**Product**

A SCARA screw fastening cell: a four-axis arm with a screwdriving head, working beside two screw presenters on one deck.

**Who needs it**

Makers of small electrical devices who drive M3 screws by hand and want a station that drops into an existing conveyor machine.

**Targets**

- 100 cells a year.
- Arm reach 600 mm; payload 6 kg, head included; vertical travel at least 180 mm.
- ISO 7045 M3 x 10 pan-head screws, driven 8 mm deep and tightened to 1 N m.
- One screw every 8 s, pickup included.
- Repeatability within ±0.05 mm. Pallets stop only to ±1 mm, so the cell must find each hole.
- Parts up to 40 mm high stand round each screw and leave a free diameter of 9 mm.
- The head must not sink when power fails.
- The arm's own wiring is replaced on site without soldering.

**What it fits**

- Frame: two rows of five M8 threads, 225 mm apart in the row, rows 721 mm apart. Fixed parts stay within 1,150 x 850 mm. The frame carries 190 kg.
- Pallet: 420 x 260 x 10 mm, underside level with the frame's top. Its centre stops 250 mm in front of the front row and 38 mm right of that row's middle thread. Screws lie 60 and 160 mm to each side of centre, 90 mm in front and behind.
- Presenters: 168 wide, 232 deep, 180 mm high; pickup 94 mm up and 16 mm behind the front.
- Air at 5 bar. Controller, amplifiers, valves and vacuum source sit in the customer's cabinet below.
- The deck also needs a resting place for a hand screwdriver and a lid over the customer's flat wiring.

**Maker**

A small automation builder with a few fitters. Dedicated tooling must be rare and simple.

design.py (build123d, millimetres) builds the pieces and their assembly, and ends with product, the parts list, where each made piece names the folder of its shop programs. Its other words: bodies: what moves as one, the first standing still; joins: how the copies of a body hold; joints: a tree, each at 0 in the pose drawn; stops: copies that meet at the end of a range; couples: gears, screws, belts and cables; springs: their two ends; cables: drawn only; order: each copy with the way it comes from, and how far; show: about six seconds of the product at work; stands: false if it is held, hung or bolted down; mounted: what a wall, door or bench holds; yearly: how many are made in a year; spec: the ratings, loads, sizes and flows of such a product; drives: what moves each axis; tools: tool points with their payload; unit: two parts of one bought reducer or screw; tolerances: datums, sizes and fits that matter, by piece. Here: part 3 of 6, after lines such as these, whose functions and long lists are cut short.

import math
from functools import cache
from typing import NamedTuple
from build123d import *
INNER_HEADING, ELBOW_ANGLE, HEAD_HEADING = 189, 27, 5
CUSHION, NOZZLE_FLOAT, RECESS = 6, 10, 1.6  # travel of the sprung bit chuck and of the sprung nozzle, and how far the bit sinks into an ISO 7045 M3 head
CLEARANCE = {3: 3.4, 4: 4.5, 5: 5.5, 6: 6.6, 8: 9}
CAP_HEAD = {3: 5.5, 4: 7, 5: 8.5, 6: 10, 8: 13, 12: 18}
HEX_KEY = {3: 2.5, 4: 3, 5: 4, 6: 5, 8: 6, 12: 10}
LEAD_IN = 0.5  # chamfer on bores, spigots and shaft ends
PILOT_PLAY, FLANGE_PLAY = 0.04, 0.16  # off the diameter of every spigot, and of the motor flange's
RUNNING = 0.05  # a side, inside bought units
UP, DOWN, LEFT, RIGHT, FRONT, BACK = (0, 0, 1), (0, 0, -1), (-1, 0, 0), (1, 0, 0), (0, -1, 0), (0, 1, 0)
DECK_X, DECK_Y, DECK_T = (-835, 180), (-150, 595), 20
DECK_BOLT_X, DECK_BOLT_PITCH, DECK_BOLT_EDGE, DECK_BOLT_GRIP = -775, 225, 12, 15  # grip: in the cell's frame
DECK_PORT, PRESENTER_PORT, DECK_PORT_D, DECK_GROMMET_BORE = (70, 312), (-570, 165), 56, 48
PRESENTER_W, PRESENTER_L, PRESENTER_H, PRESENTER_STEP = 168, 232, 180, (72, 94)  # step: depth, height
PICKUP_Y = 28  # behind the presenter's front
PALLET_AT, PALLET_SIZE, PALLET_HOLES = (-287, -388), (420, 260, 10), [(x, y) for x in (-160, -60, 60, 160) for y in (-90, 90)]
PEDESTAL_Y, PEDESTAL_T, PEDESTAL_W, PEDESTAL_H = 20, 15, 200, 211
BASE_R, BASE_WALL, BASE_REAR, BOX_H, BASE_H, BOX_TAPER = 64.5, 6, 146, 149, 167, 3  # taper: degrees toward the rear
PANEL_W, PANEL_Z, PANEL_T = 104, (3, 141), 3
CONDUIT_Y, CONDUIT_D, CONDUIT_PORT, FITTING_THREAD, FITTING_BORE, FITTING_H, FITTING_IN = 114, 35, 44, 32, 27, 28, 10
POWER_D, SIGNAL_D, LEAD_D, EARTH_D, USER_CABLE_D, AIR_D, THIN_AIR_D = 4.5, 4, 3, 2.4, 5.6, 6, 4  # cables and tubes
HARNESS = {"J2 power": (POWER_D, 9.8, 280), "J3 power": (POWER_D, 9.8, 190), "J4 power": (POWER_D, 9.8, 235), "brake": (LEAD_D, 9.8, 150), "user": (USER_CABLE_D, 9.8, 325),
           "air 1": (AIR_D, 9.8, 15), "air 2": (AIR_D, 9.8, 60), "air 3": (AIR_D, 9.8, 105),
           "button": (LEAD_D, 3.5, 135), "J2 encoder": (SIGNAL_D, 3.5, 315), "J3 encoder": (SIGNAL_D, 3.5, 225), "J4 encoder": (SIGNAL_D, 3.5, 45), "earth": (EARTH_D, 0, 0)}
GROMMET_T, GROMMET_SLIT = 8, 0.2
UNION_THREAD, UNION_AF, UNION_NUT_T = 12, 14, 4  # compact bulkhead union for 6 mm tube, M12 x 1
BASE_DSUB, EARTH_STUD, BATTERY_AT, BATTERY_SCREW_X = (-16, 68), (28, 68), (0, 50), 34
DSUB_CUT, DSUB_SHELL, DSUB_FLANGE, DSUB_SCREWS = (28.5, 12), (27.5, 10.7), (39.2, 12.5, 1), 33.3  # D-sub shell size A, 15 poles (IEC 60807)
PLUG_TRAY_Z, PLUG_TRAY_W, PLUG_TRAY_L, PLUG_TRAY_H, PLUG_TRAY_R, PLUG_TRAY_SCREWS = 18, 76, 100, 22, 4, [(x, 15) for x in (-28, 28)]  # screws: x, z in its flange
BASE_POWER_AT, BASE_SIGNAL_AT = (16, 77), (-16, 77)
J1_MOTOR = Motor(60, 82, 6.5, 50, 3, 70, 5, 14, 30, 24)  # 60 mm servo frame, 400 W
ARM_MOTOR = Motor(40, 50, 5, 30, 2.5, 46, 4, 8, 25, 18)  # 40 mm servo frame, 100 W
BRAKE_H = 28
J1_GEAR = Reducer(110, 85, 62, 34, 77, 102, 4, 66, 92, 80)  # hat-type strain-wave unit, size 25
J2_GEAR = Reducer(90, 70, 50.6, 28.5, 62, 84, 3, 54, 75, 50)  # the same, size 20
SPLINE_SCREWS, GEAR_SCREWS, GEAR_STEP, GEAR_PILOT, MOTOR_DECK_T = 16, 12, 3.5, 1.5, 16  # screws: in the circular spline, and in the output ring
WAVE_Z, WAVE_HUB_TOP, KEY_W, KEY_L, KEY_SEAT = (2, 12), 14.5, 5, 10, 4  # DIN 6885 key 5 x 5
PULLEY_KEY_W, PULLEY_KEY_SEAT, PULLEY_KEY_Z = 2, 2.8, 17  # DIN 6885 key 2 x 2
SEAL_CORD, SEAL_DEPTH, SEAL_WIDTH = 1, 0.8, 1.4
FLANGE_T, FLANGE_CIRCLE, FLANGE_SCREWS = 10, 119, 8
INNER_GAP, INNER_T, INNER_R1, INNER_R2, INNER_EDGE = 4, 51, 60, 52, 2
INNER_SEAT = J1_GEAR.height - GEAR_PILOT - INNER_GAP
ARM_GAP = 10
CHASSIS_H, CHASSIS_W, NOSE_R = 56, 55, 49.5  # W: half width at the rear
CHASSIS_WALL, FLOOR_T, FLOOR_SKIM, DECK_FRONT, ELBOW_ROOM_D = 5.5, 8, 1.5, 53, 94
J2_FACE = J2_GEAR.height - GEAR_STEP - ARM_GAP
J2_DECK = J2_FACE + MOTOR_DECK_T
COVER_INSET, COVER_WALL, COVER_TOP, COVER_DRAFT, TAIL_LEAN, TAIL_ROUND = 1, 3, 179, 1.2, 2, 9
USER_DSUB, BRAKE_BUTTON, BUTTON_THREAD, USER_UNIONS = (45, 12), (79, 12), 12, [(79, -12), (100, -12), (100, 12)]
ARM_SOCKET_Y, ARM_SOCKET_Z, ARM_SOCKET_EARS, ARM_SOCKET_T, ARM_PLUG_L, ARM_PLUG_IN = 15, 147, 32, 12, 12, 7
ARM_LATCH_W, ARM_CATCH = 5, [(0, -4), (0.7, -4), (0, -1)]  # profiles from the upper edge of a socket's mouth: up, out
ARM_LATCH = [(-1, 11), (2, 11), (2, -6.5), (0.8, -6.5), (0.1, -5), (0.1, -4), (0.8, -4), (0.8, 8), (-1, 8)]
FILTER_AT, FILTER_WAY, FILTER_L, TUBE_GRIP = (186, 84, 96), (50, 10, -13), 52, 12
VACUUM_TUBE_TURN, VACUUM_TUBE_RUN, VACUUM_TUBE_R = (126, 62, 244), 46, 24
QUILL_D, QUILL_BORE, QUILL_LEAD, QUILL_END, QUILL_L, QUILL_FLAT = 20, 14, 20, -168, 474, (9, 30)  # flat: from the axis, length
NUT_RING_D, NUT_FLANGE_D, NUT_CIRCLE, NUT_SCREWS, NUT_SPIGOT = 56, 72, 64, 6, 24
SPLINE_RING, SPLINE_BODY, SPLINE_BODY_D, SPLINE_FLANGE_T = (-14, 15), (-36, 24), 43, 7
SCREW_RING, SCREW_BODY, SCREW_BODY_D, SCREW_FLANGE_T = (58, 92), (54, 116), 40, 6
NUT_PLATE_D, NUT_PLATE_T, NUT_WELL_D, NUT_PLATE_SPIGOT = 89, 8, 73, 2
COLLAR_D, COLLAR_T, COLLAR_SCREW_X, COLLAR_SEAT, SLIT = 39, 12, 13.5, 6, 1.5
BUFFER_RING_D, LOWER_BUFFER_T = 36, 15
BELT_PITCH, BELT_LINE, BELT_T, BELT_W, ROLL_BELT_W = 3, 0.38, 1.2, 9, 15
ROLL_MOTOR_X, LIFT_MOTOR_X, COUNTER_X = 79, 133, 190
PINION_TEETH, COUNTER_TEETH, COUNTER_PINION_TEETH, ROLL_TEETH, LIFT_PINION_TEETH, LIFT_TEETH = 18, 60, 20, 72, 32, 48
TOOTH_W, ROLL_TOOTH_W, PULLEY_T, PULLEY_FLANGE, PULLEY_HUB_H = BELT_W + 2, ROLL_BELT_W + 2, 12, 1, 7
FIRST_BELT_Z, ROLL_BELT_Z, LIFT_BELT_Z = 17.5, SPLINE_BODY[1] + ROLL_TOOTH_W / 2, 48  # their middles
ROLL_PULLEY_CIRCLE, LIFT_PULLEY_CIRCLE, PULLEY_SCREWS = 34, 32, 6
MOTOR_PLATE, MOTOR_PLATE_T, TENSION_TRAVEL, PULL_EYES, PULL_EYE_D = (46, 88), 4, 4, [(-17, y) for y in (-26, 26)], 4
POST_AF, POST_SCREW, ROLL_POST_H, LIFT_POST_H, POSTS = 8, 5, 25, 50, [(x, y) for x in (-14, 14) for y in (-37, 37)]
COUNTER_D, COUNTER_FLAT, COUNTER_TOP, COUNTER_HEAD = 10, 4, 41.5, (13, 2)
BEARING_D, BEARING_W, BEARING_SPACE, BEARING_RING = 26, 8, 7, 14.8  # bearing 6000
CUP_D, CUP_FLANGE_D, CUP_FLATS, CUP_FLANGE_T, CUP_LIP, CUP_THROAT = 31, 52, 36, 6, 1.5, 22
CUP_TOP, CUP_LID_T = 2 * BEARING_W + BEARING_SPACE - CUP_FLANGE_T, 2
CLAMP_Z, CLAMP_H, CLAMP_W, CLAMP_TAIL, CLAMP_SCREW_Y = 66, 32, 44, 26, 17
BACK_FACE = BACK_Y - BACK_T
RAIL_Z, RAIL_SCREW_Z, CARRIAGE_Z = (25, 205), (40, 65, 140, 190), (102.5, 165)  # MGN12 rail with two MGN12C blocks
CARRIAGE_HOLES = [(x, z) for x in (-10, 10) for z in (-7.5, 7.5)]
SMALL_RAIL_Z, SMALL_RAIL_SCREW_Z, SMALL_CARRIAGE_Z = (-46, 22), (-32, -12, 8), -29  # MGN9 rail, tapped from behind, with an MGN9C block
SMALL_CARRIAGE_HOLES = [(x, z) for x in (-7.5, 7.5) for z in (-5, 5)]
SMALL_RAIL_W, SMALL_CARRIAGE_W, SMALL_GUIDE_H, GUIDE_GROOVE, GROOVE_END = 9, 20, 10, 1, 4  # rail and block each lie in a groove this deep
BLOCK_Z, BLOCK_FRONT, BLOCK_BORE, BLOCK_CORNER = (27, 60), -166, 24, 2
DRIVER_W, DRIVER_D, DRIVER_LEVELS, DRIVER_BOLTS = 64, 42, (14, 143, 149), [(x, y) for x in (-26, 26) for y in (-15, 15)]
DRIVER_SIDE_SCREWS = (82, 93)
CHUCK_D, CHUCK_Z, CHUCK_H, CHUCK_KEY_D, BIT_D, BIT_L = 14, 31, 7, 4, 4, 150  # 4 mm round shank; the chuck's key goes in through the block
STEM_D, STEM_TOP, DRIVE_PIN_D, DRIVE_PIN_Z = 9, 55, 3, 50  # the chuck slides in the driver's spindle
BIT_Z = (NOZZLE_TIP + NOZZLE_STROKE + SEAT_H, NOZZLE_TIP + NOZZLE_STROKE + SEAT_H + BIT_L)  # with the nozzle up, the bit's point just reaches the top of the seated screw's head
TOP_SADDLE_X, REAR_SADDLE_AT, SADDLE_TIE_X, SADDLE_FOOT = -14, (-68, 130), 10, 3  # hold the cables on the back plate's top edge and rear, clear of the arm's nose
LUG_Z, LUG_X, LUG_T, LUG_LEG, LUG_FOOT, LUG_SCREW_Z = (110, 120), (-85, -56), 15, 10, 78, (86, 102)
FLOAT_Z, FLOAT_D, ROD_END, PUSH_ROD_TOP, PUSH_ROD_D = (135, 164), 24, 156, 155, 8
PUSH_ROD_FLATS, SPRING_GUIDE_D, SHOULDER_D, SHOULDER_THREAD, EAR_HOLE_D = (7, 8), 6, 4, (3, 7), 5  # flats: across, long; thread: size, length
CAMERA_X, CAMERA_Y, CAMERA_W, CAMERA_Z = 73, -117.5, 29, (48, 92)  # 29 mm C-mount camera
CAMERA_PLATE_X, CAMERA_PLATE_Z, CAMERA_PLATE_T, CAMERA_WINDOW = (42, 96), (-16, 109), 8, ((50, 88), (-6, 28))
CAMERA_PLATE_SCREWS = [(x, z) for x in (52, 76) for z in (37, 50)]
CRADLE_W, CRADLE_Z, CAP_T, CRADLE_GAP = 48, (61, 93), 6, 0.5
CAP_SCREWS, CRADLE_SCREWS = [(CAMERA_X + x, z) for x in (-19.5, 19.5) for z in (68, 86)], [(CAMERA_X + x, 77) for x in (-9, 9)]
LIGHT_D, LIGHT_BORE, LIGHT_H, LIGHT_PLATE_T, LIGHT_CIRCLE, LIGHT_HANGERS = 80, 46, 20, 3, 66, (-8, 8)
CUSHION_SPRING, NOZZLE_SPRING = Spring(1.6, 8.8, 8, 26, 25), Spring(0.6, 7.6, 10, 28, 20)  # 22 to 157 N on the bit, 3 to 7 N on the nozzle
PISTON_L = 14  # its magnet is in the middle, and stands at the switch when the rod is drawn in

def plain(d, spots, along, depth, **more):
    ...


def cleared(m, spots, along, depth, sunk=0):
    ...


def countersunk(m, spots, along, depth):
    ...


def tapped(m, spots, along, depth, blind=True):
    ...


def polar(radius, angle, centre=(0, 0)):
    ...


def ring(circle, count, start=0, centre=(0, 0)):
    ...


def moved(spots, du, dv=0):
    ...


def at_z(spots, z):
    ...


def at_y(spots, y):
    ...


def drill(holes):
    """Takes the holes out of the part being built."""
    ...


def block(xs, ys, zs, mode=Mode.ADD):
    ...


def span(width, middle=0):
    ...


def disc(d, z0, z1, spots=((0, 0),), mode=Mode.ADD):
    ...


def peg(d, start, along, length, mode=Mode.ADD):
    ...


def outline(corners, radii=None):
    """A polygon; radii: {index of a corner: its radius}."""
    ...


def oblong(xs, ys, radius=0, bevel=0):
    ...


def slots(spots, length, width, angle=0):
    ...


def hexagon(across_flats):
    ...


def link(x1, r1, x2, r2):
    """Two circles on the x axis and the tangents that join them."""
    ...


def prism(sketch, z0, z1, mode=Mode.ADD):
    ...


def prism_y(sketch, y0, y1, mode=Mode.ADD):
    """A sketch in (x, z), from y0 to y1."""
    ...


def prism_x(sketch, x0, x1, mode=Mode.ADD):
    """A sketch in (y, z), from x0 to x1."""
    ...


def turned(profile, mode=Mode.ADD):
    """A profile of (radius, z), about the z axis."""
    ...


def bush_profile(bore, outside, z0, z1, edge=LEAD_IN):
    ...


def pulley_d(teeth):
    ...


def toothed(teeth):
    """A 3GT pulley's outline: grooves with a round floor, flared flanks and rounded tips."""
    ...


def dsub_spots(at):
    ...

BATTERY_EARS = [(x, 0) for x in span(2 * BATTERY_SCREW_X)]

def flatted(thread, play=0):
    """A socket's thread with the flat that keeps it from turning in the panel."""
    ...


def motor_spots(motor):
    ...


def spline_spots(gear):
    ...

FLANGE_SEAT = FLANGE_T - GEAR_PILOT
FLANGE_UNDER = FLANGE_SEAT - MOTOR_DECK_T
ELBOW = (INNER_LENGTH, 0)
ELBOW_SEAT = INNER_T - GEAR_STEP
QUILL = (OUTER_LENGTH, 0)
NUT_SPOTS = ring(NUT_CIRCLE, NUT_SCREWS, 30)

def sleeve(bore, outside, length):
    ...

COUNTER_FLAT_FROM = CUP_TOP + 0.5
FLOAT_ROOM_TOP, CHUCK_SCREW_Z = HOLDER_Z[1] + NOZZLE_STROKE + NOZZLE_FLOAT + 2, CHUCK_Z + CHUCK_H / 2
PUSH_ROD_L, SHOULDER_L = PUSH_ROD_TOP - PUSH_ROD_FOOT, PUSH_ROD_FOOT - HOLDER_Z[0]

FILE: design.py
CAMERA_FACE = BACK_FACE - CAMERA_PLATE_T
CRADLE_FACE = CAMERA_Y - CAMERA_W / 2 + CRADLE_GAP
LIGHT_HANGER_SPOTS = [(CAMERA_X + x, BACK_FACE - CAMERA_PLATE_T / 2) for x in LIGHT_HANGERS]
CAMERA_PLATE_HOLES = [*cleared(4, at_y(CAMERA_PLATE_SCREWS, CAMERA_FACE), BACK, CAMERA_PLATE_T, 4),
                      *cleared(4, at_y(CRADLE_SCREWS, BACK_FACE), FRONT, CAMERA_PLATE_T, 4.5),
                      *tapped(3, at_z(LIGHT_HANGER_SPOTS, CAMERA_PLATE_Z[0]), UP, CAMERA_WINDOW[1][0] - CAMERA_PLATE_Z[0], blind=False)]


@cache
def make_camera_plate():
    with BuildPart() as plate:
        prism_y(oblong(CAMERA_PLATE_X, CAMERA_PLATE_Z, 4), CAMERA_FACE, BACK_FACE)
        prism_y(oblong(*CAMERA_WINDOW, 6), CAMERA_FACE, BACK_FACE, Mode.SUBTRACT)
        drill(CAMERA_PLATE_HOLES)
    return plate.part


CRADLE_HOLES = [*tapped(3, at_y(CAP_SCREWS, CRADLE_FACE), BACK, 9), *tapped(4, at_y(CRADLE_SCREWS, CAMERA_FACE), FRONT, 10)]
CRADLE_SLOT = (span(CAMERA_W + 0.1, CAMERA_X), (CRADLE_FACE, CAMERA_Y + CAMERA_W / 2))


@cache
def make_camera_cradle():
    """A U a little shallower than the camera, so that the cap squeezes it."""
    with BuildPart() as cradle:
        block(span(CRADLE_W, CAMERA_X), (CRADLE_FACE, CAMERA_FACE), CRADLE_Z)
        block(*CRADLE_SLOT, CRADLE_Z, Mode.SUBTRACT)
        drill(CRADLE_HOLES)
    return cradle.part


CAP_FACE = CAMERA_Y - CAMERA_W / 2 - CAP_T
CAP_HOLES = cleared(3, at_y(CAP_SCREWS, CAP_FACE), BACK, CAP_T, 3)


@cache
def make_camera_cap():
    with BuildPart() as cap:
        block(span(CRADLE_W, CAMERA_X), (CAP_FACE, CAP_FACE + CAP_T), CRADLE_Z)
        drill(CAP_HOLES)
    return cap.part


LIGHT_SPOTS = ring(LIGHT_CIRCLE, 4, 45)
LIGHT_PLATE_HOLES = [*countersunk(3, at_z(LIGHT_SPOTS, LIGHT_PLATE_T), DOWN, LIGHT_PLATE_T),
                     *countersunk(3, at_z(moved(LIGHT_HANGER_SPOTS, -CAMERA_X, -CAMERA_Y), 0), UP, LIGHT_PLATE_T)]


@cache
def make_light_plate():
    with BuildPart() as plate:
        disc(LIGHT_D + 2, 0, LIGHT_PLATE_T)
        disc(LIGHT_BORE, 0, LIGHT_PLATE_T, mode=Mode.SUBTRACT)
        disc(4, 0, LIGHT_PLATE_T, ring(LIGHT_CIRCLE, 2), Mode.SUBTRACT)
        drill(LIGHT_PLATE_HOLES)
    return plate.part


# ================================================================ standard parts
@cache
def make_cap_screw(m, length):
    with BuildPart() as screw:
        r, head = m / 2, CAP_HEAD[m] / 2
        turned([(0, -length), (r - 0.4, -length), (r, 0.4 - length), (r, 0), (head, 0), (head, 0.9 * m), (0.9 * head, m), (0, m)])
        prism(hexagon(HEX_KEY[m]), 0.45 * m, m, Mode.SUBTRACT)
    return screw.part


@cache
def make_button_screw(m, length):
    with BuildPart() as screw:
        r, head, high = m / 2, 0.95 * m, 0.55 * m
        turned([(0, -length), (r, -length), (r, 0), (head, 0), (head, 0.15 * high), (0.9 * head, 0.4 * high), (0.7 * head, 0.75 * high), (0.42 * head, high), (0, high)])
        prism(hexagon(0.62 * m), 0.3 * high, high, Mode.SUBTRACT)
    return screw.part


@cache
def make_flat_screw(m, length):
    with BuildPart() as screw:
        r, head = m / 2, 1.12 * m
        turned([(0, -length), (r, -length), (r, r - head), (head, 0), (0, 0)])
        prism(hexagon(0.62 * m), -0.45 * m, 0, Mode.SUBTRACT)
    return screw.part


@cache
def make_set_screw(m, length):
    with BuildPart() as screw:
        turned([(0, -length), (0.39 * m, -length), (m / 2, 0.12 * m - length), (m / 2, 0), (0, 0)])
        prism(hexagon(m / 2), -0.39 * length, 0, Mode.SUBTRACT)
    return screw.part


@cache
def make_ring(bore, outside, thickness):
    """Washers, bushes, inner bearing rings and buffers."""
    return sleeve(bore, outside, thickness)


@cache
def make_bush(bore, outside, length, edge=LEAD_IN):
    with BuildPart() as bush:
        turned(bush_profile(bore, outside, 0, length, edge))
    return bush.part


@cache
def make_dowel(d, length):
    with BuildPart() as pin:
        disc(d, 0, length)
        chamfer(pin.edges().filter_by(GeomType.CIRCLE), d / 10)
    return pin.part


@cache
def make_shoulder_screw():
    m, length = SHOULDER_THREAD
    with BuildPart() as screw:
        turned([(0, 3), (4, 3), (4, 0), (SHOULDER_D / 2, 0), (SHOULDER_D / 2, -SHOULDER_L), (m / 2, -SHOULDER_L), (m / 2, -SHOULDER_L - length), (0, -SHOULDER_L - length)])
        prism(hexagon(2), 1, 3, Mode.SUBTRACT)
    return screw.part


def post_thread(m, height):
    return plain(m, [(0, 0, height)], DOWN, min(2 * m, height - 1), thread=m)


@cache
def make_post(m, across_flats, height, stud):
    """A hexagon stand-off with a stud below and a tapped hole above."""
    with BuildPart() as post:
        prism(hexagon(across_flats), 0, height)
        disc(m, -stud, 0)
        drill(post_thread(m, height))
    return post.part


@cache
def make_insert(m, length):
    with BuildPart() as insert:
        disc(m + 1, -length, 0)
        disc(m, -length, 0, mode=Mode.SUBTRACT)
    return insert.part


@cache
def make_nut(m, across_flats, thickness):
    corner = across_flats / math.sqrt(3)
    with BuildPart() as nut:
        prism(hexagon(across_flats), 0, thickness)
        turned([(m / 2, 0), (across_flats / 2, 0), (corner + 0.1, 0.2 * thickness), (corner + 0.1, 0.8 * thickness), (across_flats / 2, thickness), (m / 2, thickness)], Mode.INTERSECT)
    return nut.part


@cache
def make_o_ring(bore):
    with BuildPart() as seal:
        Torus((bore + SEAL_CORD) / 2, SEAL_CORD / 2)
    return seal.part


@cache
def make_buffer(stop):
    """A hexagon socket in its steel core screws it in."""
    with BuildPart() as buffer:
        disc(stop.buffer, 0, stop.height)
        chamfer(buffer.edges().sort_by(Axis.Z)[-1], 1)
        disc(stop.stud, -stop.stud_length, 0)
        prism(hexagon(stop.stud / 2), stop.height / 2, stop.height, Mode.SUBTRACT)
    return buffer.part


@cache
def make_key(width):
    """x = 0 is the floor of the shaft's keyway."""
    with BuildPart() as key:
        block((0, width), span(width), span(KEY_L))
    return key.part


# ================================================================ motors and reducers
def motor_section(motor, relieved=True):
    """The frame's square; relieved at the corners, where the screws go."""
    half, spot = motor.frame / 2, motor.circle / 2 / math.sqrt(2)
    with BuildSketch() as sketch:
        add(oblong(span(motor.frame), span(motor.frame), bevel=1))
        if relieved:
            size = 2 * (half - spot + CAP_HEAD[motor.screw] / 2 + 0.7)
            with GridLocations(motor.frame, motor.frame, 2, 2):
                RectangleRounded(size, size, 3, mode=Mode.SUBTRACT)
    return sketch.sketch


def rotor_profile(motor, gap=0):
    """Drum and journals."""
    drum, journal, end = motor.frame * 0.27 + 6 * gap, motor.shaft / 2 + 1.5 + gap, -motor.length
    return [(0, end + 1 - gap), (journal, end + 1 - gap), (journal, end + 9 - gap), (drum, end + 9 - gap), (drum, -12 + gap), (journal, -12 + gap), (journal, motor.spigot), (0, motor.spigot)]


@cache
def make_stator(motor):
    """z = 0 is the flange's face; the shaft points to +z and the power plug to +x."""
    with BuildPart() as case:
        prism(motor_section(motor), -motor.length, -motor.flange)
        prism(motor_section(motor, False), -motor.flange, 0)
        disc(motor.pilot - PILOT_PLAY, 0, motor.spigot)
        chamfer(case.edges().sort_by(Axis.Z)[-1], LEAD_IN)
        block((motor.frame / 2, motor.frame / 2 + 8), span(16), (4 - motor.length, 18 - motor.length))
        turned(rotor_profile(motor, RUNNING), Mode.SUBTRACT)
        drill(cleared(motor.screw, at_z(motor_spots(motor), 0), DOWN, motor.flange))
    return case.part


def shaft_end(motor):
    m, depth = (3, 8) if motor is ARM_MOTOR else (5, 12)
    return tapped(m, [(0, 0, motor.reach)], DOWN, depth)


@cache
def make_rotor(motor):
    """All shafts have a keyway and a tapped end."""
    with BuildPart() as rotor:
        turned(rotor_profile(motor))
        disc(motor.shaft - 0.02, 0, motor.reach)
        chamfer(rotor.edges().sort_by(Axis.Z)[-1], LEAD_IN)
        if motor is ARM_MOTOR:
            block((PULLEY_KEY_SEAT, motor.shaft), span(PULLEY_KEY_W), span(KEY_L, PULLEY_KEY_Z), Mode.SUBTRACT)
        else:
            block((KEY_SEAT, motor.shaft), span(KEY_W), span(KEY_L, MOTOR_DECK_T + KEY_Z), Mode.SUBTRACT)
        drill(shaft_end(motor))
    return rotor.part


KEY_Z = WAVE_Z[0] + 0.5 + KEY_L / 2


@cache
def make_encoder(motor):
    with BuildPart() as encoder:
        prism(motor_section(motor), -motor.encoder, 0)
        block((motor.frame / 2, motor.frame / 2 + 6), span(14), (2 - motor.encoder, -6))
    return encoder.part


@cache
def make_brake():
    with BuildPart() as brake:
        prism(motor_section(ARM_MOTOR), -BRAKE_H, 0)
        block((ARM_MOTOR.frame / 2, ARM_MOTOR.frame / 2 + 6), span(10), span(8, -BRAKE_H / 2))
    return brake.part


def race(gear, gap=0):
    """The crossed-roller track, from below."""
    r, z = gear.spline / 2 - PILOT_PLAY / 2 + gap, gear.height / 2
    return [(r, z - 3), (r + 3, z), (r, z + 3)]


def seal_groove(bore, z0, z1):
    disc_r = (bore + SEAL_CORD) / 2
    turned([(disc_r - SEAL_WIDTH / 2, z0), (disc_r + SEAL_WIDTH / 2, z0), (disc_r + SEAL_WIDTH / 2, z1), (disc_r - SEAL_WIDTH / 2, z1)], Mode.SUBTRACT)


def spline_holes(gear):
    return tapped(gear.screw, at_z(spline_spots(gear), 0), UP, 11)


def output_holes(gear):
    return tapped(gear.screw, at_z(ring(gear.outer_circle, GEAR_SCREWS), gear.height), DOWN, 11)


@cache
def make_circular_spline(gear):
    """With the inner ring of the crossed-roller bearing; z = 0 is the face toward the motor."""
    r, bore, top = gear.spline / 2 - PILOT_PLAY / 2, gear.cup / 2 + 0.2, gear.height - 5
    with BuildPart() as spline:
        turned([(bore, 0), (r - LEAD_IN, 0), (r, LEAD_IN), *race(gear), (r, top), (bore + 1.5, top), (bore + 1.5, WAVE_Z[1]), (bore, WAVE_Z[1])])
        seal_groove(gear.inner_seal, 0, SEAL_DEPTH)
        drill(spline_holes(gear))
    return spline.part


@cache
def make_flexspline(gear):
    """The hat with the outer ring of the crossed-roller bearing."""
    r, cup, inner, top = gear.outside / 2 - PILOT_PLAY / 2, gear.cup / 2, race(gear, RUNNING)[0][0], gear.height
    with BuildPart() as hat:
        turned([(cup - 0.6, 1), (cup, 1), (cup, top - 4.5), (inner, top - 4.5), *race(gear, RUNNING)[::-1], (inner, GEAR_STEP), (r, GEAR_STEP), (r, top - LEAD_IN), (r - LEAD_IN, top),
                (inner, top), (inner, top - 3.5), (cup - 0.6, top - 3.5)])
        seal_groove(gear.outer_seal, top - SEAL_DEPTH, top)
        drill(output_holes(gear))
    return hat.part


@cache
def make_wave_generator(gear):
    with BuildPart() as wave:
        disc(gear.cup - 1.2 - 2 * RUNNING, *WAVE_Z)
        disc(26, WAVE_Z[0], WAVE_HUB_TOP)
        disc(J1_MOTOR.shaft, WAVE_Z[0], WAVE_HUB_TOP, mode=Mode.SUBTRACT)
        block((0, KEY_SEAT + KEY_W + 0.3), span(KEY_W), (WAVE_Z[0], WAVE_HUB_TOP), Mode.SUBTRACT)
    return wave.part


# ================================================================ quill, nuts and belts
@cache
def make_quill():
    """A hollow shaft with a flat at its plain lower end. The helical track and the three spline tracks run out through its upper end, where the nuts' balls enter them."""
    r, plain_end = QUILL_D / 2, CLAMP_H + 2 * COLLAR_T  # the tracks start just under the spline nut when the quill is up
    turn = Edge.make_helix(QUILL_LEAD, QUILL_LEAD, r + 1)
    track = Solid.sweep(Face(Wire.make_circle(2, Plane((r + 1, 0, 0), z_dir=BACK))), Wire([turn]), is_frenet=True)
    with BuildPart() as quill:
        turned(bush_profile(QUILL_BORE, QUILL_D, 0, QUILL_L))
        for k in range(math.ceil((QUILL_L - plain_end - LOWER_BUFFER_T - 12) / QUILL_LEAD)):
            add(Pos(0, 0, plain_end + LOWER_BUFFER_T + 14 + k * QUILL_LEAD) * Rot(0, 0, 20) * track, mode=Mode.SUBTRACT, clean=False)
        disc(3, plain_end + 2, QUILL_L + 1, ring(QUILL_D + 1.8, 3, 50), Mode.SUBTRACT)
        block((QUILL_FLAT[0], QUILL_D), span(QUILL_D), (0, QUILL_FLAT[1]), Mode.SUBTRACT)
    return quill.part


def nut_race(d, zs, gap=0):
    r, z = d / 2 + gap, sum(zs) / 2
    return [(r, z - 3), (r + 3, z), (r, z + 3)]


def nut_support(zs, body_d, flange):
    """The flanged outer ring of a nut's support bearing"""
    r, bore = (NUT_RING_D - PILOT_PLAY) / 2, body_d / 2 + RUNNING
    with BuildPart() as support:
        turned([(bore, zs[0]), (r - LEAD_IN, zs[0]), (r, zs[0] + LEAD_IN), (r, zs[1]), (bore, zs[1]), *nut_race(body_d, zs, RUNNING)[::-1]])
        turned([(r - 1, flange[0]), (NUT_FLANGE_D / 2, flange[0]), (NUT_FLANGE_D / 2, flange[1]), (r - 1, flange[1])])
        drill(cleared(4, at_z(NUT_SPOTS, flange[1]), DOWN, flange[1] - flange[0]))
    return support.part


SPLINE_FLANGE, SCREW_FLANGE = (FLOOR_T, FLOOR_T + SPLINE_FLANGE_T), (CHASSIS_H + NUT_PLATE_T, CHASSIS_H + NUT_PLATE_T + SCREW_FLANGE_T)
SPLINE_NUT_HOLES = tapped(4, at_z(ring(ROLL_PULLEY_CIRCLE, PULLEY_SCREWS), SPLINE_BODY[1]), DOWN, 8)
SCREW_NUT_HOLES = tapped(3, at_z(ring(LIFT_PULLEY_CIRCLE, PULLEY_SCREWS), SCREW_BODY[0]), UP, 9)


@cache
def make_spline_support():
    return nut_support(SPLINE_RING, SPLINE_BODY_D, SPLINE_FLANGE)


@cache
def make_screw_support():
    return nut_support(SCREW_RING, SCREW_BODY_D, SCREW_FLANGE)


def nut_body(zs, d, ring_zs, spigot, holes):
    bore = QUILL_D / 2 + RUNNING
    with BuildPart() as nut:
        turned([(bore, zs[0]), (d / 2, zs[0]), *nut_race(d, ring_zs), (d / 2, zs[1]), (bore, zs[1])])
        turned(bush_profile(2 * bore, NUT_SPIGOT - PILOT_PLAY, *span(6, spigot), 0.3))
        drill(holes)
    return nut.part


@cache
def make_spline_nut():
    return nut_body(SPLINE_BODY, SPLINE_BODY_D, SPLINE_RING, SPLINE_BODY[1], SPLINE_NUT_HOLES)


@cache
def make_screw_nut():
    return nut_body(SCREW_BODY, SCREW_BODY_D, SCREW_RING, SCREW_BODY[0], SCREW_NUT_HOLES)


HUB_D, PULLEY_SET_Z = 16, TOOTH_W / 2 + PULLEY_FLANGE + PULLEY_HUB_H / 2 - 0.5
PULLEY_SET_HOLE = tapped(3, [(-HUB_D / 2, 0, PULLEY_SET_Z)], RIGHT, HUB_D / 2 - 2, blind=False)


def flanged_teeth(teeth, width=TOOTH_W):
    prism(toothed(teeth), *span(width))
    for side in (-1, 1):
        disc(pulley_d(teeth) + 5, side * width / 2, side * (width / 2 + PULLEY_FLANGE))


def flatted_bore(z0, z1):
    with BuildSketch() as bore:
        Circle(COUNTER_D / 2 + 0.01)
        with Locations((COUNTER_FLAT + 0.02 + COUNTER_D / 2, 0)):
            Rectangle(COUNTER_D, COUNTER_D, mode=Mode.SUBTRACT)
    prism(bore.sketch, z0, z1, Mode.SUBTRACT)


@cache
def make_motor_pulley(teeth, hub, set_screw):
    """z = 0 is the belt's middle, and the hub is above"""
    with BuildPart() as pulley:
        flanged_teeth(teeth)
        disc(HUB_D, TOOTH_W / 2, TOOTH_W / 2 + PULLEY_FLANGE + hub)
        disc(ARM_MOTOR.shaft, -20, 20, mode=Mode.SUBTRACT)
        block((0, PULLEY_KEY_SEAT + PULLEY_KEY_W + 0.2), span(PULLEY_KEY_W), (-20, 20), Mode.SUBTRACT)
        drill(PULLEY_SET_HOLE if set_screw else [])
    return pulley.part


COUNTER_WHEEL_TOP, COUNTER_PINION_TOP = FIRST_BELT_Z + TOOTH_W / 2, ROLL_BELT_Z + ROLL_TOOTH_W / 2 + PULLEY_FLANGE


@cache
def make_counter_wheel():
    """Recessed over the bearing cup; its hub stands on the upper bearing"""
    with BuildPart() as wheel:
        prism(toothed(COUNTER_TEETH), *span(TOOTH_W, FIRST_BELT_Z))
        disc(CUP_D + 3, 0, CUP_TOP + CUP_LIP + 1, mode=Mode.SUBTRACT)
        disc(BEARING_RING - 0.3, CUP_TOP, COUNTER_WHEEL_TOP)
        disc(COUNTER_D + 0.02, 0, COUNTER_FLAT_FROM + 0.5, mode=Mode.SUBTRACT)
        flatted_bore(0, COUNTER_WHEEL_TOP)
    return wheel.part


@cache
def make_counter_pinion():
    with BuildPart() as pinion:
        flanged_teeth(COUNTER_PINION_TEETH, ROLL_TOOTH_W)
        flatted_bore(-20, 20)
    return pinion.part


@cache
def make_belt(x1, teeth1, x2, teeth2, width=BELT_W):
    """The belt's back; its teeth lie in the pulleys' grooves"""
    r1, r2 = pulley_d(teeth1) / 2, pulley_d(teeth2) / 2
    with BuildPart() as belt:
        prism(link(x1, r1 + BELT_T, x2, r2 + BELT_T), *span(width))
        prism(link(x1, r1 + 0.02, x2, r2 + 0.02), *span(width), Mode.SUBTRACT)
    return belt.part


# ================================================================ plugs and fittings; z = 0 is the panel's outer face
@cache
def make_conduit_fitting():
    with BuildPart() as fitting:
        disc(FITTING_THREAD, -FITTING_IN, 0)
        prism(hexagon(41), 0, 7)
        turned([(0, 7), (20, 7), (20, 10), (22, 10), (22, FITTING_H - 4), (19.5, FITTING_H), (0, FITTING_H)])
        disc(FITTING_BORE, -FITTING_IN, FITTING_H, mode=Mode.SUBTRACT)
        disc(CONDUIT_D + 0.5, 12, FITTING_H, mode=Mode.SUBTRACT)
    return fitting.part


@cache
def make_grommet():
    """Grips each cable and tube where it leaves the conduit. A slit leads from each hole to the next one out, or to the rim, so that it opens round a finished harness"""
    holes = [(d, radius, polar(radius, -angle)) for d, radius, angle in HARNESS.values()]
    with BuildPart() as grommet:
        disc(FITTING_BORE + 1, 0, GROMMET_T)
        with BuildSketch():
            for d, radius, spot in holes:
                end = min((p for _, r, p in holes if r > radius), key=lambda p: round(math.dist(p, spot), 1), default=tuple(2 * v for v in spot))
                with Locations(spot):
                    Circle(d / 2)
                SlotCenterPoint((Vector(spot) + Vector(end)) / 2, end, GROMMET_SLIT)
        extrude(amount=GROMMET_T, mode=Mode.SUBTRACT)
    return grommet.part


@cache
def make_deck_grommet():
    with BuildPart() as grommet:
        disc(DECK_PORT_D + 1, 0, DECK_T)
        disc(DECK_PORT_D + 8, DECK_T, DECK_T + 2)
        disc(DECK_GROMMET_BORE, 0, DECK_T + 2, mode=Mode.SUBTRACT)
    return grommet.part


@cache
def make_tie_saddle():
    """Its screw is at the origin, and the tie passes under its bridge"""
    with BuildPart() as saddle:
        block((-4, SADDLE_TIE_X + 5), span(9), (0, SADDLE_FOOT))
        block(span(10, SADDLE_TIE_X), span(9), (0, 6))
        block(span(5, SADDLE_TIE_X), span(9), (1, 4), Mode.SUBTRACT)
        disc(CLEARANCE[3], 0, SADDLE_FOOT, mode=Mode.SUBTRACT)
    return saddle.part


SOCKET_OUT, SOCKET_IN = 48, 16


@cache
def make_round_connector(thread):
    """A keyed panel socket with its plug"""
    r = thread / 2
    with BuildPart() as plug:
        turned([(0, 0), (r + 3, 0), (r + 3, 3), (r + 1, 3), (r + 1, 8), (r + 3, 8), (r + 3, 22), (r + 1, 24), (r + 1, 38), (r - 3, SOCKET_OUT), (0, SOCKET_OUT)])
        prism(flatted(thread), -9, 0)
        disc(thread - 4, -SOCKET_IN, -9)
    return plug.part


def arm_plug_nose(size, play=0):
    """One bevelled corner keys it."""
    x, y = size[0] / 2 - 2 + play, size[1] / 2 - 2 + play
    return outline([(-x, -y), (x, -y), (x, y - 4), (x - 4, y), (-x, y)])


@cache
def make_arm_socket(size):
    """For either end of the arm's harness. z = 0 is the face that it is screwed to, and its leads enter from -y"""
    with BuildPart() as socket:
        block(span(size[0]), span(size[1]), (0, ARM_SOCKET_T))
        prism(oblong(span(8), span(ARM_SOCKET_EARS + 8), 2), 0, 2)
        prism_x(outline(moved(ARM_CATCH, size[1] / 2, ARM_SOCKET_T)), *span(ARM_LATCH_W - 1))
        prism(arm_plug_nose(size, 0.1), ARM_SOCKET_T - ARM_PLUG_IN, ARM_SOCKET_T, Mode.SUBTRACT)
        disc(CLEARANCE[3], 0, 2, [(0, y) for y in span(ARM_SOCKET_EARS)], Mode.SUBTRACT)
    return socket.part


@cache
def make_arm_plug(size):
    with BuildPart() as plug:
        prism(arm_plug_nose(size), ARM_SOCKET_T - ARM_PLUG_IN, ARM_SOCKET_T)
        prism(oblong(span(size[0] - 2), span(size[1] - 2), 2), ARM_SOCKET_T, ARM_SOCKET_T + ARM_PLUG_L)
        prism_x(outline(moved(ARM_LATCH, size[1] / 2, ARM_SOCKET_T)), *span(ARM_LATCH_W))
    return plug.part


UNION_OUT, UNION_IN = 20, 12


@cache
def make_bulkhead_union():
    with BuildPart() as union:
        disc(UNION_THREAD, -UNION_IN, 0)
        prism(hexagon(UNION_AF), 0, 4)
        turned([(0, 4), (UNION_THREAD / 2, 4), (UNION_THREAD / 2, 16), (4, 16), (4, 18), (5.5, 18), (5.5, UNION_OUT), (0, UNION_OUT)])
        disc(AIR_D, -UNION_IN, UNION_OUT, mode=Mode.SUBTRACT)
    return union.part


JACK_POST_H, DSUB_NOSE, HOOD_T, HOOD_L = 6, (24.7, 7.9), 15, 32
HOOD_FOOT = DSUB_FLANGE[2] + JACK_POST_H
HOOD_H = HOOD_FOOT + HOOD_L


@cache
def make_user_connector():
    """A 15-pole D-sub socket."""
    with BuildPart() as socket:
        prism(oblong(span(DSUB_SHELL[0]), span(DSUB_SHELL[1]), 2), -9, 0)
        prism(oblong(span(DSUB_FLANGE[0]), span(DSUB_FLANGE[1]), 1), 0, DSUB_FLANGE[2])
        prism(oblong(span(DSUB_NOSE[0]), span(DSUB_NOSE[1]), 2.5), 0, HOOD_FOOT)
        disc(3.1, 0, DSUB_FLANGE[2], dsub_spots((0, 0)), Mode.SUBTRACT)
    return socket.part


@cache
def make_user_plug():
    """A 15-pole D-sub plug in its hood, which is screwed to the socket's jack posts."""
    with BuildPart() as plug:
        prism(oblong(span(DSUB_FLANGE[0] + 1), span(HOOD_T), 3), HOOD_FOOT, HOOD_H)
        prism(oblong(span(DSUB_NOSE[0] + 1.2), span(DSUB_NOSE[1] + 1.2), 3), DSUB_FLANGE[2] + 0.5, HOOD_FOOT)
        prism(oblong(span(DSUB_NOSE[0] + 0.2), span(DSUB_NOSE[1] + 0.2), 2.5), 0, HOOD_FOOT, Mode.SUBTRACT)
        disc(CLEARANCE[3], HOOD_FOOT, HOOD_H, dsub_spots((0, 0)), Mode.SUBTRACT)
    return plug.part


@cache
def make_brake_button():
    with BuildPart() as button:
        turned([(0, -16), (4.5, -16), (4.5, -10), (BUTTON_THREAD / 2, -10), (BUTTON_THREAD / 2, 0), (8, 0), (8, 14), (6, 14), (6, 17), (0, 17)])
    return button.part

BATTERY_D, BATTERY_L = 14.5, 50.5  # ER14505


@cache
def make_battery_holder():
    with BuildPart() as holder:
        prism(oblong(span(2 * BATTERY_SCREW_X + 8), span(8), 2), 0, 2)
        block(span(BATTERY_L + 6), span(BATTERY_D + 1), (0, 11))
        peg(BATTERY_D, (-BATTERY_L / 2, 0, 2 + BATTERY_D / 2), RIGHT, BATTERY_L, Mode.SUBTRACT)
        disc(CLEARANCE[3], 0, 2, BATTERY_EARS, Mode.SUBTRACT)
    return holder.part


@cache
def make_battery():
    with BuildPart() as cell:
        peg(BATTERY_D, (-BATTERY_L / 2, 0, 2 + BATTERY_D / 2), RIGHT, BATTERY_L)
    return cell.part


@cache
def make_vacuum_filter():
    """Along z from its outlet."""
    with BuildPart() as bowl:
        turned([(0, 0), (6, 0), (6, 8), (11, 10), (11, 15), (9.5, 15), (9.5, 42), (11, 42), (11, 48), (6, FILTER_L), (0, FILTER_L)])
        disc(AIR_D, 0, FILTER_L, mode=Mode.SUBTRACT)
    return bowl.part


@cache
def make_vacuum_tube():
    """From its union on the user panel down to the filter, which hangs on it."""
    start, way = Vector(*USER_UNIONS[-1], COVER_TOP + PANEL_T + UNION_OUT - TUBE_GRIP), Vector(FILTER_WAY).normalized()
    with BuildPart() as tube:
        with BuildLine() as path:
            FilletPolyline(start, (start.X, start.Y, VACUUM_TUBE_TURN[2]), VACUUM_TUBE_TURN, Vector(FILTER_AT) - way * VACUUM_TUBE_RUN, Vector(FILTER_AT) + way * TUBE_GRIP, radius=VACUUM_TUBE_R)
        with BuildSketch(Plane(start)):
            Circle(AIR_D / 2)
            Circle(AIR_D / 2 - 1, mode=Mode.SUBTRACT)
        sweep(path=path.wire())
    return tube.part


@cache
def make_y_fitting():
    with BuildPart() as fork:
        disc(AIR_D, -9, 0)
        disc(11, 0, 14)
        prism(slots([(0, 0)], 25, 11), 12, 18)
        disc(13, 16, 32, [(-7, 0), (7, 0)])
        disc(THIN_AIR_D, 13.5, 32, [(-7, 0), (7, 0)], Mode.SUBTRACT)
        prism(slots([(0, 0)], 17, 3), 13.5, 16.5, Mode.SUBTRACT)
        disc(AIR_D - 2, -9, 14, mode=Mode.SUBTRACT)
    return fork.part


@cache
def make_blanking_plug():
    with BuildPart() as plug:
        disc(THIN_AIR_D, -7, 0)
        disc(THIN_AIR_D + 1, 0, 1)
    return plug.part


# ================================================================ bought parts of the head
def port_face(cylinder):
    return cylinder.cap / 2 - 1


def cylinder_ports(cylinder):
    thread, _, depth = cylinder.port
    return [((cylinder.side * port_face(cylinder), 0, z), (-cylinder.side, 0, 0), thread, depth) for z in cylinder.ports]


@cache
def make_cylinder_body(cylinder):
    """z = 0 is the shoulder above its threaded nose."""
    front, barrel, rear, nut, neck = cylinder.levels
    with BuildPart() as body:
        disc(cylinder.nose[0], -cylinder.nose[2], neck)
        for z0, z1 in ((0, front), (barrel, rear)):
            turned(bush_profile(cylinder.rod, cylinder.cap, z0, z1, 0.8))
            for y in (-1, 1):
                block(span(cylinder.cap), (y * (cylinder.cap / 2 - 1.2), y * cylinder.cap), span((z1 - z0) / 2, (z0 + z1) / 2), Mode.SUBTRACT)
        disc(cylinder.barrel, front, barrel)
        prism(Rot(0, 0, 30) * hexagon(cylinder.nose[0] * 1.33), rear + 0.5, nut - 1)
        disc(cylinder.rod + 2 * RUNNING, -cylinder.nose[2], neck, mode=Mode.SUBTRACT)
        disc(cylinder.bore, front, cylinder.switch + PISTON_L / 2, mode=Mode.SUBTRACT)
        for start, along, thread, depth in cylinder_ports(cylinder):
            peg(thread + 4, start, tuple(-v for v in along), 2, Mode.SUBTRACT)
            peg(thread, start, along, depth + 1, Mode.SUBTRACT)
            disc(1.6, start[2], (front + barrel) / 2, [(start[0] + along[0] * (depth + 0.2), 0)], Mode.SUBTRACT)
    return body.part


@cache
def make_cylinder_rod(cylinder, low, piston_gap, nut_gap):
    """Through rod, piston and the locked stroke nut on the upper rod."""
    piston, nut = cylinder.switch + PISTON_L / 2 - piston_gap, cylinder.levels[4] + nut_gap
    (d, length) = cylinder.nut
    with BuildPart() as rod:
        disc(cylinder.rod, low, cylinder.tail)
        disc(cylinder.bore - 2 * RUNNING, piston - PISTON_L, piston)
        disc(d, nut, nut + 0.75 * length)
        prism(hexagon(0.85 * d), nut + 0.75 * length, nut + length)
        prism(hexagon(1.55 * cylinder.rod), nut + length, nut + length + 0.75 * cylinder.rod)
    return rod.part


@cache
def make_cylinder_switch(cylinder):
    """A reed switch in its bracket."""
    r, s = cylinder.barrel / 2, cylinder.side
    with BuildPart() as switch:
        prism_y(oblong((s * (r - 3), s * (r + 14)), span(15), 2), -5, 5)
        block((s * r, s * (r + 6)), span(6), span(26))
        peg(6, (s * (r + 9), -5, 0), FRONT, 2)
        disc(cylinder.barrel, *span(30), mode=Mode.SUBTRACT)
    return switch.part


@cache
def make_switch_clip(cylinder):
    """A thin band round the barrel, whose ends the switch's bracket takes."""
    with BuildPart() as band:
        add(sleeve(cylinder.barrel, cylinder.barrel + 0.8, 8))
        block((0, cylinder.side * cylinder.barrel), span(10), (0, 8), Mode.SUBTRACT)
    return band.part


@cache
def make_banjo(thread, depth, d, socket, tube, needle):
    """A push-in elbow along z from the port's face, its socket toward +x; with a needle it is a flow control."""
    with BuildPart() as elbow:
        disc(thread, -depth, 0)
        prism(hexagon(0.85 * d), 0, 2.5)
        disc(d, 2.5, 2.5 + d)
        peg(0.7 * d, (0, 0, 2.5 + d / 2), RIGHT, socket - 1)
        peg(1.05 * d, (0.7 * d, 0, 2.5 + d / 2), RIGHT, socket - 0.7 * d - 2.5)
        peg(d, (socket - 1.2, 0, 2.5 + d / 2), RIGHT, 1.2)
        peg(tube, (socket, 0, 2.5 + d / 2), LEFT, 8, Mode.SUBTRACT)
        peg(tube - 1.5, (socket, 0, 2.5 + d / 2), LEFT, socket, Mode.SUBTRACT)
        disc(tube - 1.2, -depth, 2.5 + d / 2 + tube / 2, mode=Mode.SUBTRACT)
        if needle:
            prism(hexagon(0.75 * d), 2.5 + d, 2.5 + d + 0.3 * needle)
            disc(0.3 * d, 2.5 + d, 2.5 + d + needle)
            disc(0.65 * d, 2.5 + d + 0.45 * needle, 2.5 + d + 0.6 * needle)
            disc(0.65 * d, 2.5 + d + 0.72 * needle, 2.5 + d + needle)
    return elbow.part


BIG_FLOW, SMALL_FLOW, VACUUM_ELBOW = (10, 4, 13, 23, AIR_D, 15), (5, 3, 9, 21, THIN_AIR_D, 9), (5, 3.5, 10, 18, THIN_AIR_D, 0)
FLOAT_STUD = LUG_Z[0] + 1


@cache
def make_floating_joint():
    with BuildPart() as joint:
        low, top = FLOAT_Z
        turned([(0, FLOAT_STUD), (4, FLOAT_STUD), (4, low), (9, low), (FLOAT_D / 2, low + 5), (FLOAT_D / 2, top - 10), (10, top - 8), (0, top - 8)])
        prism(hexagon(13), top - 8, top)
        disc(8, ROD_END - 2, top, mode=Mode.SUBTRACT)
    return joint.part


def rail_section(width, height, gap=0):
    """A miniature rail's section in (x, y), standing on y = 0 toward -y, with a ball track in each flank."""
    w, h = width / 2 + gap, height + gap
    edge = [(w, 0), (w, 3.5 - height), (w - 1, 2.5 - height), (w, 1.5 - height), (w, -h)]
    return outline(edge + [(-x, y) for x, y in edge[::-1]])


@cache
def make_rail():
    with BuildPart() as rail:
        prism(rail_section(12, 8), *RAIL_Z)
        drill(plain(3.5, [(0, -8, z) for z in range(RAIL_SCREW_Z[0], RAIL_Z[1], 25)], BACK, 8, head=6, sunk=4.5))
    return rail.part


CARRIAGE_THREADS, SMALL_CARRIAGE_THREADS = plain(3, at_y(CARRIAGE_HOLES, -13), BACK, 4, thread=3), plain(3, at_y(SMALL_CARRIAGE_HOLES, -SMALL_GUIDE_H), BACK, 3, thread=3)
SMALL_RAIL_THREADS = plain(3, [(0, 0, z) for z in SMALL_RAIL_SCREW_Z], FRONT, 4.5, thread=3)


@cache
def make_carriage():
    with BuildPart() as carriage:
        block(span(27), (-13, -3), span(34.7))
        prism(rail_section(12, 8, RUNNING), *span(40), Mode.SUBTRACT)
        drill(CARRIAGE_THREADS)
    return carriage.part


@cache
def make_small_rail():
    with BuildPart() as rail:
        prism(rail_section(SMALL_RAIL_W, 6.5), *SMALL_RAIL_Z)
        drill(SMALL_RAIL_THREADS)
    return rail.part


@cache
def make_small_carriage():
    with BuildPart() as carriage:
        block(span(SMALL_CARRIAGE_W), (-SMALL_GUIDE_H, -2), span(28.9))
        prism(rail_section(SMALL_RAIL_W, 6.5, RUNNING), *span(40), Mode.SUBTRACT)
        drill(SMALL_CARRIAGE_THREADS)
    return carriage.part


DRIVER_THREADS = tapped(4, at_z(DRIVER_BOLTS, 0), UP, 9)
PLUG_TOP, SPINDLE_END = DRIVER_LEVELS[2] + 76, CHUCK_Z + CHUCK_H + CUSHION - BLOCK_Z[1]
CUSHION_SEAT = STEM_TOP + CUSHION_SPRING.fitted - BLOCK_Z[1]


def driver_section():
    return oblong(span(DRIVER_W), span(DRIVER_D), bevel=2.5)


def spindle_profile(gap=0):
    r = CHUCK_D / 2 + gap
    return [(0, SPINDLE_END), (r, SPINDLE_END), (r, 4 - gap), (r + 4, 4 - gap), (r + 4, 10 + gap), (r, 10 + gap), (r, CUSHION_SEAT + 3 + gap), (0, CUSHION_SEAT + 3 + gap)]


@cache
def make_driver_base():
    """z = 0 is the driver's mounting face."""
    with BuildPart() as base:
        prism(driver_section(), 0, DRIVER_LEVELS[0])
        disc(BLOCK_BORE - PILOT_PLAY, -4, 0)
        turned(spindle_profile(RUNNING), Mode.SUBTRACT)
        drill(DRIVER_THREADS)
    return base.part


@cache
def make_driver_case():
    with BuildPart() as case:
        prism(driver_section(), *DRIVER_LEVELS[:2])
        for z in DRIVER_SIDE_SCREWS:
            peg(6, (DRIVER_W / 2, DRIVER_BOLTS[0][1], z), RIGHT, 3)
        turned(spindle_profile(RUNNING), Mode.SUBTRACT)
    return case.part


@cache
def make_driver_cap():
    with BuildPart() as cap:
        prism(driver_section(), *DRIVER_LEVELS[1:])
        top, corners = DRIVER_LEVELS[2], [(x * 1.05, y * 1.08) for x, y in DRIVER_BOLTS]
        disc(5.5, top - 2.5, top, corners, Mode.SUBTRACT)
        disc(4.5, top - 2.5, top - 0.5, corners)
        for corner in corners:
            prism(Pos(*corner) * hexagon(2), top - 2, top, Mode.SUBTRACT)
    return cap.part


@cache
def make_driver_socket():
    """The panel nut and the knurled ring of the driver's plug."""
    z = DRIVER_LEVELS[2]
    with BuildPart() as socket:
        prism(hexagon(20), z, z + 2.5)
        disc(19, z + 2.5, z + 13)
        for k in range(5):
            disc(22, z + 4 + 1.9 * k, z + 5.2 + 1.9 * k)
    return socket.part


@cache
def make_driver_plug():
    z = DRIVER_LEVELS[2] + 13
    with BuildPart() as plug:
        turned([(0, z), (8.5, z), (8.5, z + 9), (9, z + 9), (9, z + 31), (6.5, z + 33), (5.5, PLUG_TOP), (0, PLUG_TOP)])
        for k in range(7):
            disc(13.6 - 0.2 * k, z + 35 + 4 * k, z + 37.5 + 4 * k)
    return plug.part


CHUCK_THREAD = tapped(3, [(0, -CHUCK_D / 2, CHUCK_SCREW_Z)], BACK, CHUCK_D / 2 - 1, blind=False)


@cache
def make_driver_spindle():
    """Holds the cushion spring, and turns the chuck by its cross pin in two slots"""
    with BuildPart() as spindle:
        turned(spindle_profile())
        disc(STEM_D + RUNNING, SPINDLE_END, CUSHION_SEAT, mode=Mode.SUBTRACT)
        prism_x(slots([(0, DRIVE_PIN_Z + CUSHION / 2 - BLOCK_Z[1])], CUSHION + DRIVE_PIN_D + 0.02, DRIVE_PIN_D + 0.02, 90), *span(CHUCK_D), Mode.SUBTRACT)
    return spindle.part


@cache
def make_driver_chuck():
    """A flat in its socket turns the bit, and the set screw keeps the bit in"""
    with BuildPart() as chuck:
        disc(CHUCK_D, CHUCK_Z, CHUCK_Z + CHUCK_H)
        disc(STEM_D, CHUCK_Z, STEM_TOP)
        peg(DRIVE_PIN_D, (0.5 - CHUCK_D / 2, 0, DRIVE_PIN_Z), RIGHT, CHUCK_D - 1)
        disc(BIT_D + 0.02, CHUCK_Z, BIT_Z[1], mode=Mode.SUBTRACT)
        block(span(BIT_D), (-BIT_D / 2 - 0.1, 0.48 - BIT_D / 2), (CHUCK_SCREW_Z + 2.5, BIT_Z[1]))
        drill(CHUCK_THREAD)
    return chuck.part


@cache
def make_bit():
    """A cross-recess bit with a driving flat"""
    with BuildPart() as bit:
        turned([(0, BIT_Z[0]), (0.5, BIT_Z[0]), (BIT_D / 2, BIT_Z[0] + 3), (BIT_D / 2, BIT_Z[1] - LEAD_IN), (BIT_D / 2 - LEAD_IN, BIT_Z[1]), (0, BIT_Z[1])])
        for x in (-1, 1):
            for y in (-1, 1):
                block((0.4 * x, 3 * x), (0.4 * y, 3 * y), (BIT_Z[0], BIT_Z[0] + 5), Mode.SUBTRACT)
        block(span(BIT_D), (-BIT_D, 0.5 - BIT_D / 2), (CHUCK_Z, BIT_Z[1]), Mode.SUBTRACT)
    return bit.part


C_MOUNT = (25.4, 0.794, 4)  # 1-32 UN: diameter, pitch, length
CAMERA_MOUNT_HOLES, CAMERA_RELIEF_RIBS = [(x, CAMERA_Z[0] + 4) for x in span(20)], 4
LENS_RINGS, LENS_FLUTES, LENS_LOCKS = ((-34, -22), (-50, -38)), 24, ((-28, 225), (-36, 315))  # iris and focus rings; their lock screws: level, angle


@cache
def make_camera():
    """With its two plugs."""
    top = CAMERA_Z[1]
    with BuildPart() as camera:
        prism(oblong(span(CAMERA_W), span(CAMERA_W), bevel=1), *CAMERA_Z)
        block(span(20), (1, 11), (top, top + 20))
        disc(8, top + 20, top + 34, [(0, 6)])
        for k in range(CAMERA_RELIEF_RIBS):
            disc(10, top + 22.5 + 3 * k, top + 24.5 + 3 * k, [(0, 6)])
        disc(4, top, top + 36, [(-12, 6), (12, 6)])
        disc(9, top, top + 18, [(-3, -7)])
        disc(C_MOUNT[0], CAMERA_Z[0], CAMERA_Z[0] + C_MOUNT[2] + 1, mode=Mode.SUBTRACT)
        drill(plain(2, at_y(CAMERA_MOUNT_HOLES, -CAMERA_W / 2), BACK, 3))
    return camera.part


@cache
def make_lens():
    z = CAMERA_Z[0]
    with BuildPart() as lens:
        turned([(0, z + C_MOUNT[2]), (C_MOUNT[0] / 2, z + C_MOUNT[2]), (C_MOUNT[0] / 2, z), (14, z), (14, z - 14), (15, z - 14), (15, z - 18), (14, z - 18), (14, z - 22), (15, z - 22), (15, z - 34), (14.2, z - 34), (14.2, z - 38),
                (15, z - 38), (15, z - 50), (14, z - 50), (14, z - 68), (12, z - 68), (12, z - 65), (0, z - 64)])
        for low, high in LENS_RINGS:
            disc(1.6, z + low, z + high, ring(30.6, LENS_FLUTES, 180 / LENS_FLUTES), Mode.SUBTRACT)
        for level, angle in LENS_LOCKS:
            peg(3.5, (0, 0, z + level), (*polar(1, angle), 0), 21)
    return lens.part


LIGHT_THREADS = tapped(3, at_z(LIGHT_SPOTS, 0), DOWN, 6)


@cache
def make_ring_light():
    """z = 0 is its back."""
    r = LIGHT_D / 2
    fins = [p for k in range(3) for p in ((r, -10 - 3 * k), (r - 1, -10 - 3 * k), (r - 1, -11 - 3 * k), (r, -11 - 3 * k))]
    with BuildPart() as light:
        turned([(LIGHT_BORE / 2 - 3, 0), (r, 0), *fins, (r, -LIGHT_H), (r - 3, -LIGHT_H), (LIGHT_BORE / 2 - 3, -12)])
        drill(LIGHT_THREADS)
    return light.part


# ================================================================ screw presenter: origin at the foot of its front
ESCAPE_W, ESCAPE_L, LID_Y = 76, 52, (PRESENTER_STEP[0] + 20, PRESENTER_L - 40)


@cache
def make_presenter():
    depth, step = PRESENTER_STEP
    with BuildPart() as body:
        prism_x(outline([(0, 0), (PRESENTER_L, 0), (PRESENTER_L, PRESENTER_H), (depth, PRESENTER_H), (depth, step), (0, step)], {2: 4, 3: 4, 5: 3}), *span(PRESENTER_W))
        block(span(ESCAPE_W), (0, ESCAPE_L), (step - 8, step), Mode.SUBTRACT)
        block(span(22), (0, depth + 30), (step - 8, step + 16), Mode.SUBTRACT)
        block(span(PRESENTER_W), LID_Y, (PRESENTER_H - 3, PRESENTER_H), Mode.SUBTRACT)
        for x in (-28, 0, 28):
            peg(8, (x, 0, 34), BACK, 1.5, Mode.SUBTRACT)
            peg(6, (x, 0.3, 34), BACK, 1.2)
        block((50, 72), (PRESENTER_L - 28, PRESENTER_L - 14), (PRESENTER_H, PRESENTER_H + 3))
    return body.part


@cache
def make_presenter_lid():
    with BuildPart() as lid:
        block(span(PRESENTER_W), LID_Y, (PRESENTER_H - 3, PRESENTER_H))
        disc(22, PRESENTER_H - 3, PRESENTER_H, [(-40, sum(LID_Y) / 2)], Mode.SUBTRACT)
    return lid.part


@cache
def make_presenter_display():
    depth = PRESENTER_STEP[0]
    with BuildPart() as display:
        prism_y(oblong((20, 76), (124, 160), 3), depth - 1.5, depth)
        block((28, 68), (depth - 1.5, depth - 0.7), (143, 157), Mode.SUBTRACT)
        for x in (28, 42, 54, 68):
            peg(7, (x, depth - 1.5, 133), FRONT, 0.8)
    return display.part


@cache
def make_presenter_escapement():
    """Rail, holding plate, rotary escapement and the sensor bracket on the front."""
    depth, step = PRESENTER_STEP
    with BuildPart() as part:
        block(span(ESCAPE_W - 2), (0, ESCAPE_L - 1), (step - 8, step - 1))
        for x in (-1, 1):
            block((x * 18, x * 32), (0, 12), (step - 8, step), Mode.SUBTRACT)
        disc(36, step - 1, step, [(0, PICKUP_Y + 2)])
        disc(3.2, step - 6, step, [(0, PICKUP_Y - 12), (-14, PICKUP_Y + 2), (14, PICKUP_Y + 2)], Mode.SUBTRACT)
        block(span(8), (ESCAPE_L - 2, depth + 30), (step - 8, step))
        block(span(3), (ESCAPE_L - 2, depth + 30), (step - 5, step), Mode.SUBTRACT)
        block(span(30), (-2, 0), (step - 38, step - 3))
        block(span(10), (-2, 0), (step - 18, step - 3), Mode.SUBTRACT)
        for x in (-9, 9):
            for z in (24, 31):
                peg(4, (x, -2, step - z), FRONT, 1.2)
        block((3, 11), (depth - 14, depth - 4), (step - 1, step + 28))
        block((11, 30), (depth - 6, depth), (step + 16, step + 28))
    return part.part


@cache
def make_presenter_sensor():
    with BuildPart() as sensor:
        prism_x(oblong((0, 12), (PRESENTER_STEP[1] - 8, PRESENTER_STEP[1] + 1), 2), *span(13))
    return sensor.part


@cache
def make_pallet():
    with BuildPart() as pallet:
        prism(oblong(span(PALLET_SIZE[0]), span(PALLET_SIZE[1]), bevel=8), 0, PALLET_SIZE[2])
        disc(5, 0, PALLET_SIZE[2], PALLET_HOLES, Mode.SUBTRACT)
    return pallet.part


# ================================================================ where everything stands
WORLD = Pos(0, 0, DECK_BOLT_GRIP)  # the deck's underside, on the J1 axis
ON_DECK = WORLD * Pos(0, 0, DECK_T)
PEDESTAL, BASE = ON_DECK * Pos(0, PEDESTAL_Y), ON_DECK * Pos(0, 0, PEDESTAL_H)
FLANGE = BASE * Pos(0, 0, BASE_H)
J1_SEAT, J1_FACE = FLANGE * Pos(0, 0, FLANGE_SEAT), FLANGE * Pos(0, 0, FLANGE_UNDER) * Rot(0, 0, 90)
REAR = BASE * Location(Plane.XZ.offset(-BASE_REAR - PANEL_T))
BASE_PORT = BASE * Pos(0, CONDUIT_Y, BOX_H)
PLUG_TRAY = BASE * Pos(0, BASE_REAR, PLUG_TRAY_Z) * Rot(0, 0, 180)
BASE_POWER, BASE_SIGNAL = (PLUG_TRAY * Pos(*at, PANEL_T) for at in (BASE_POWER_AT, BASE_SIGNAL_AT))
INNER = FLANGE * Location((0, 0, FLANGE_T + INNER_GAP), (0, 0, INNER_HEADING))
OUTER = INNER * Location((*ELBOW, INNER_T + ARM_GAP), (0, 0, ELBOW_ANGLE))
OVER = Rot(180, 0, 0)
J2_SEAT, J2_MOUNT = OUTER * Pos(0, 0, J2_FACE) * OVER, OUTER * Pos(0, 0, J2_DECK) * OVER
SHOULDER_HAT, ELBOW_HAT = INNER * Pos(0, 0, INNER_SEAT - J1_GEAR.height), INNER * Pos(*ELBOW, ELBOW_SEAT + J2_GEAR.height) * OVER
NOSE, COUNTER, USER = OUTER * Pos(*QUILL), OUTER * Pos(COUNTER_X, 0), OUTER * Pos(0, 0, COVER_TOP)
ROLL_PLATE, LIFT_PLATE = OUTER * Pos(ROLL_MOTOR_X, 0, FLOOR_T + ROLL_POST_H), OUTER * Pos(LIFT_MOTOR_X, 0, FLOOR_T + LIFT_POST_H)
ROLL_MOUNT, LIFT_MOUNT = (plate * Pos(0, 0, MOTOR_PLATE_T) * OVER * Rot(0, 0, 90) for plate in (ROLL_PLATE, LIFT_PLATE))
ROLL_PINION, LIFT_PINION = OUTER * Pos(ROLL_MOTOR_X, 0, FIRST_BELT_Z) * Rot(0, 0, -90), OUTER * Pos(LIFT_MOTOR_X, 0, LIFT_BELT_Z) * OVER * Rot(0, 0, 90)
LIFT_PULLEY = NOSE * Pos(0, 0, SCREW_BODY[0]) * OVER
ROLL_PULLEY = NOSE * Pos(0, 0, SPLINE_BODY[1])
HEAD = Location(NOSE.position + Vector(0, 0, QUILL_END - CLAMP_Z), (0, 0, HEAD_HEADING))
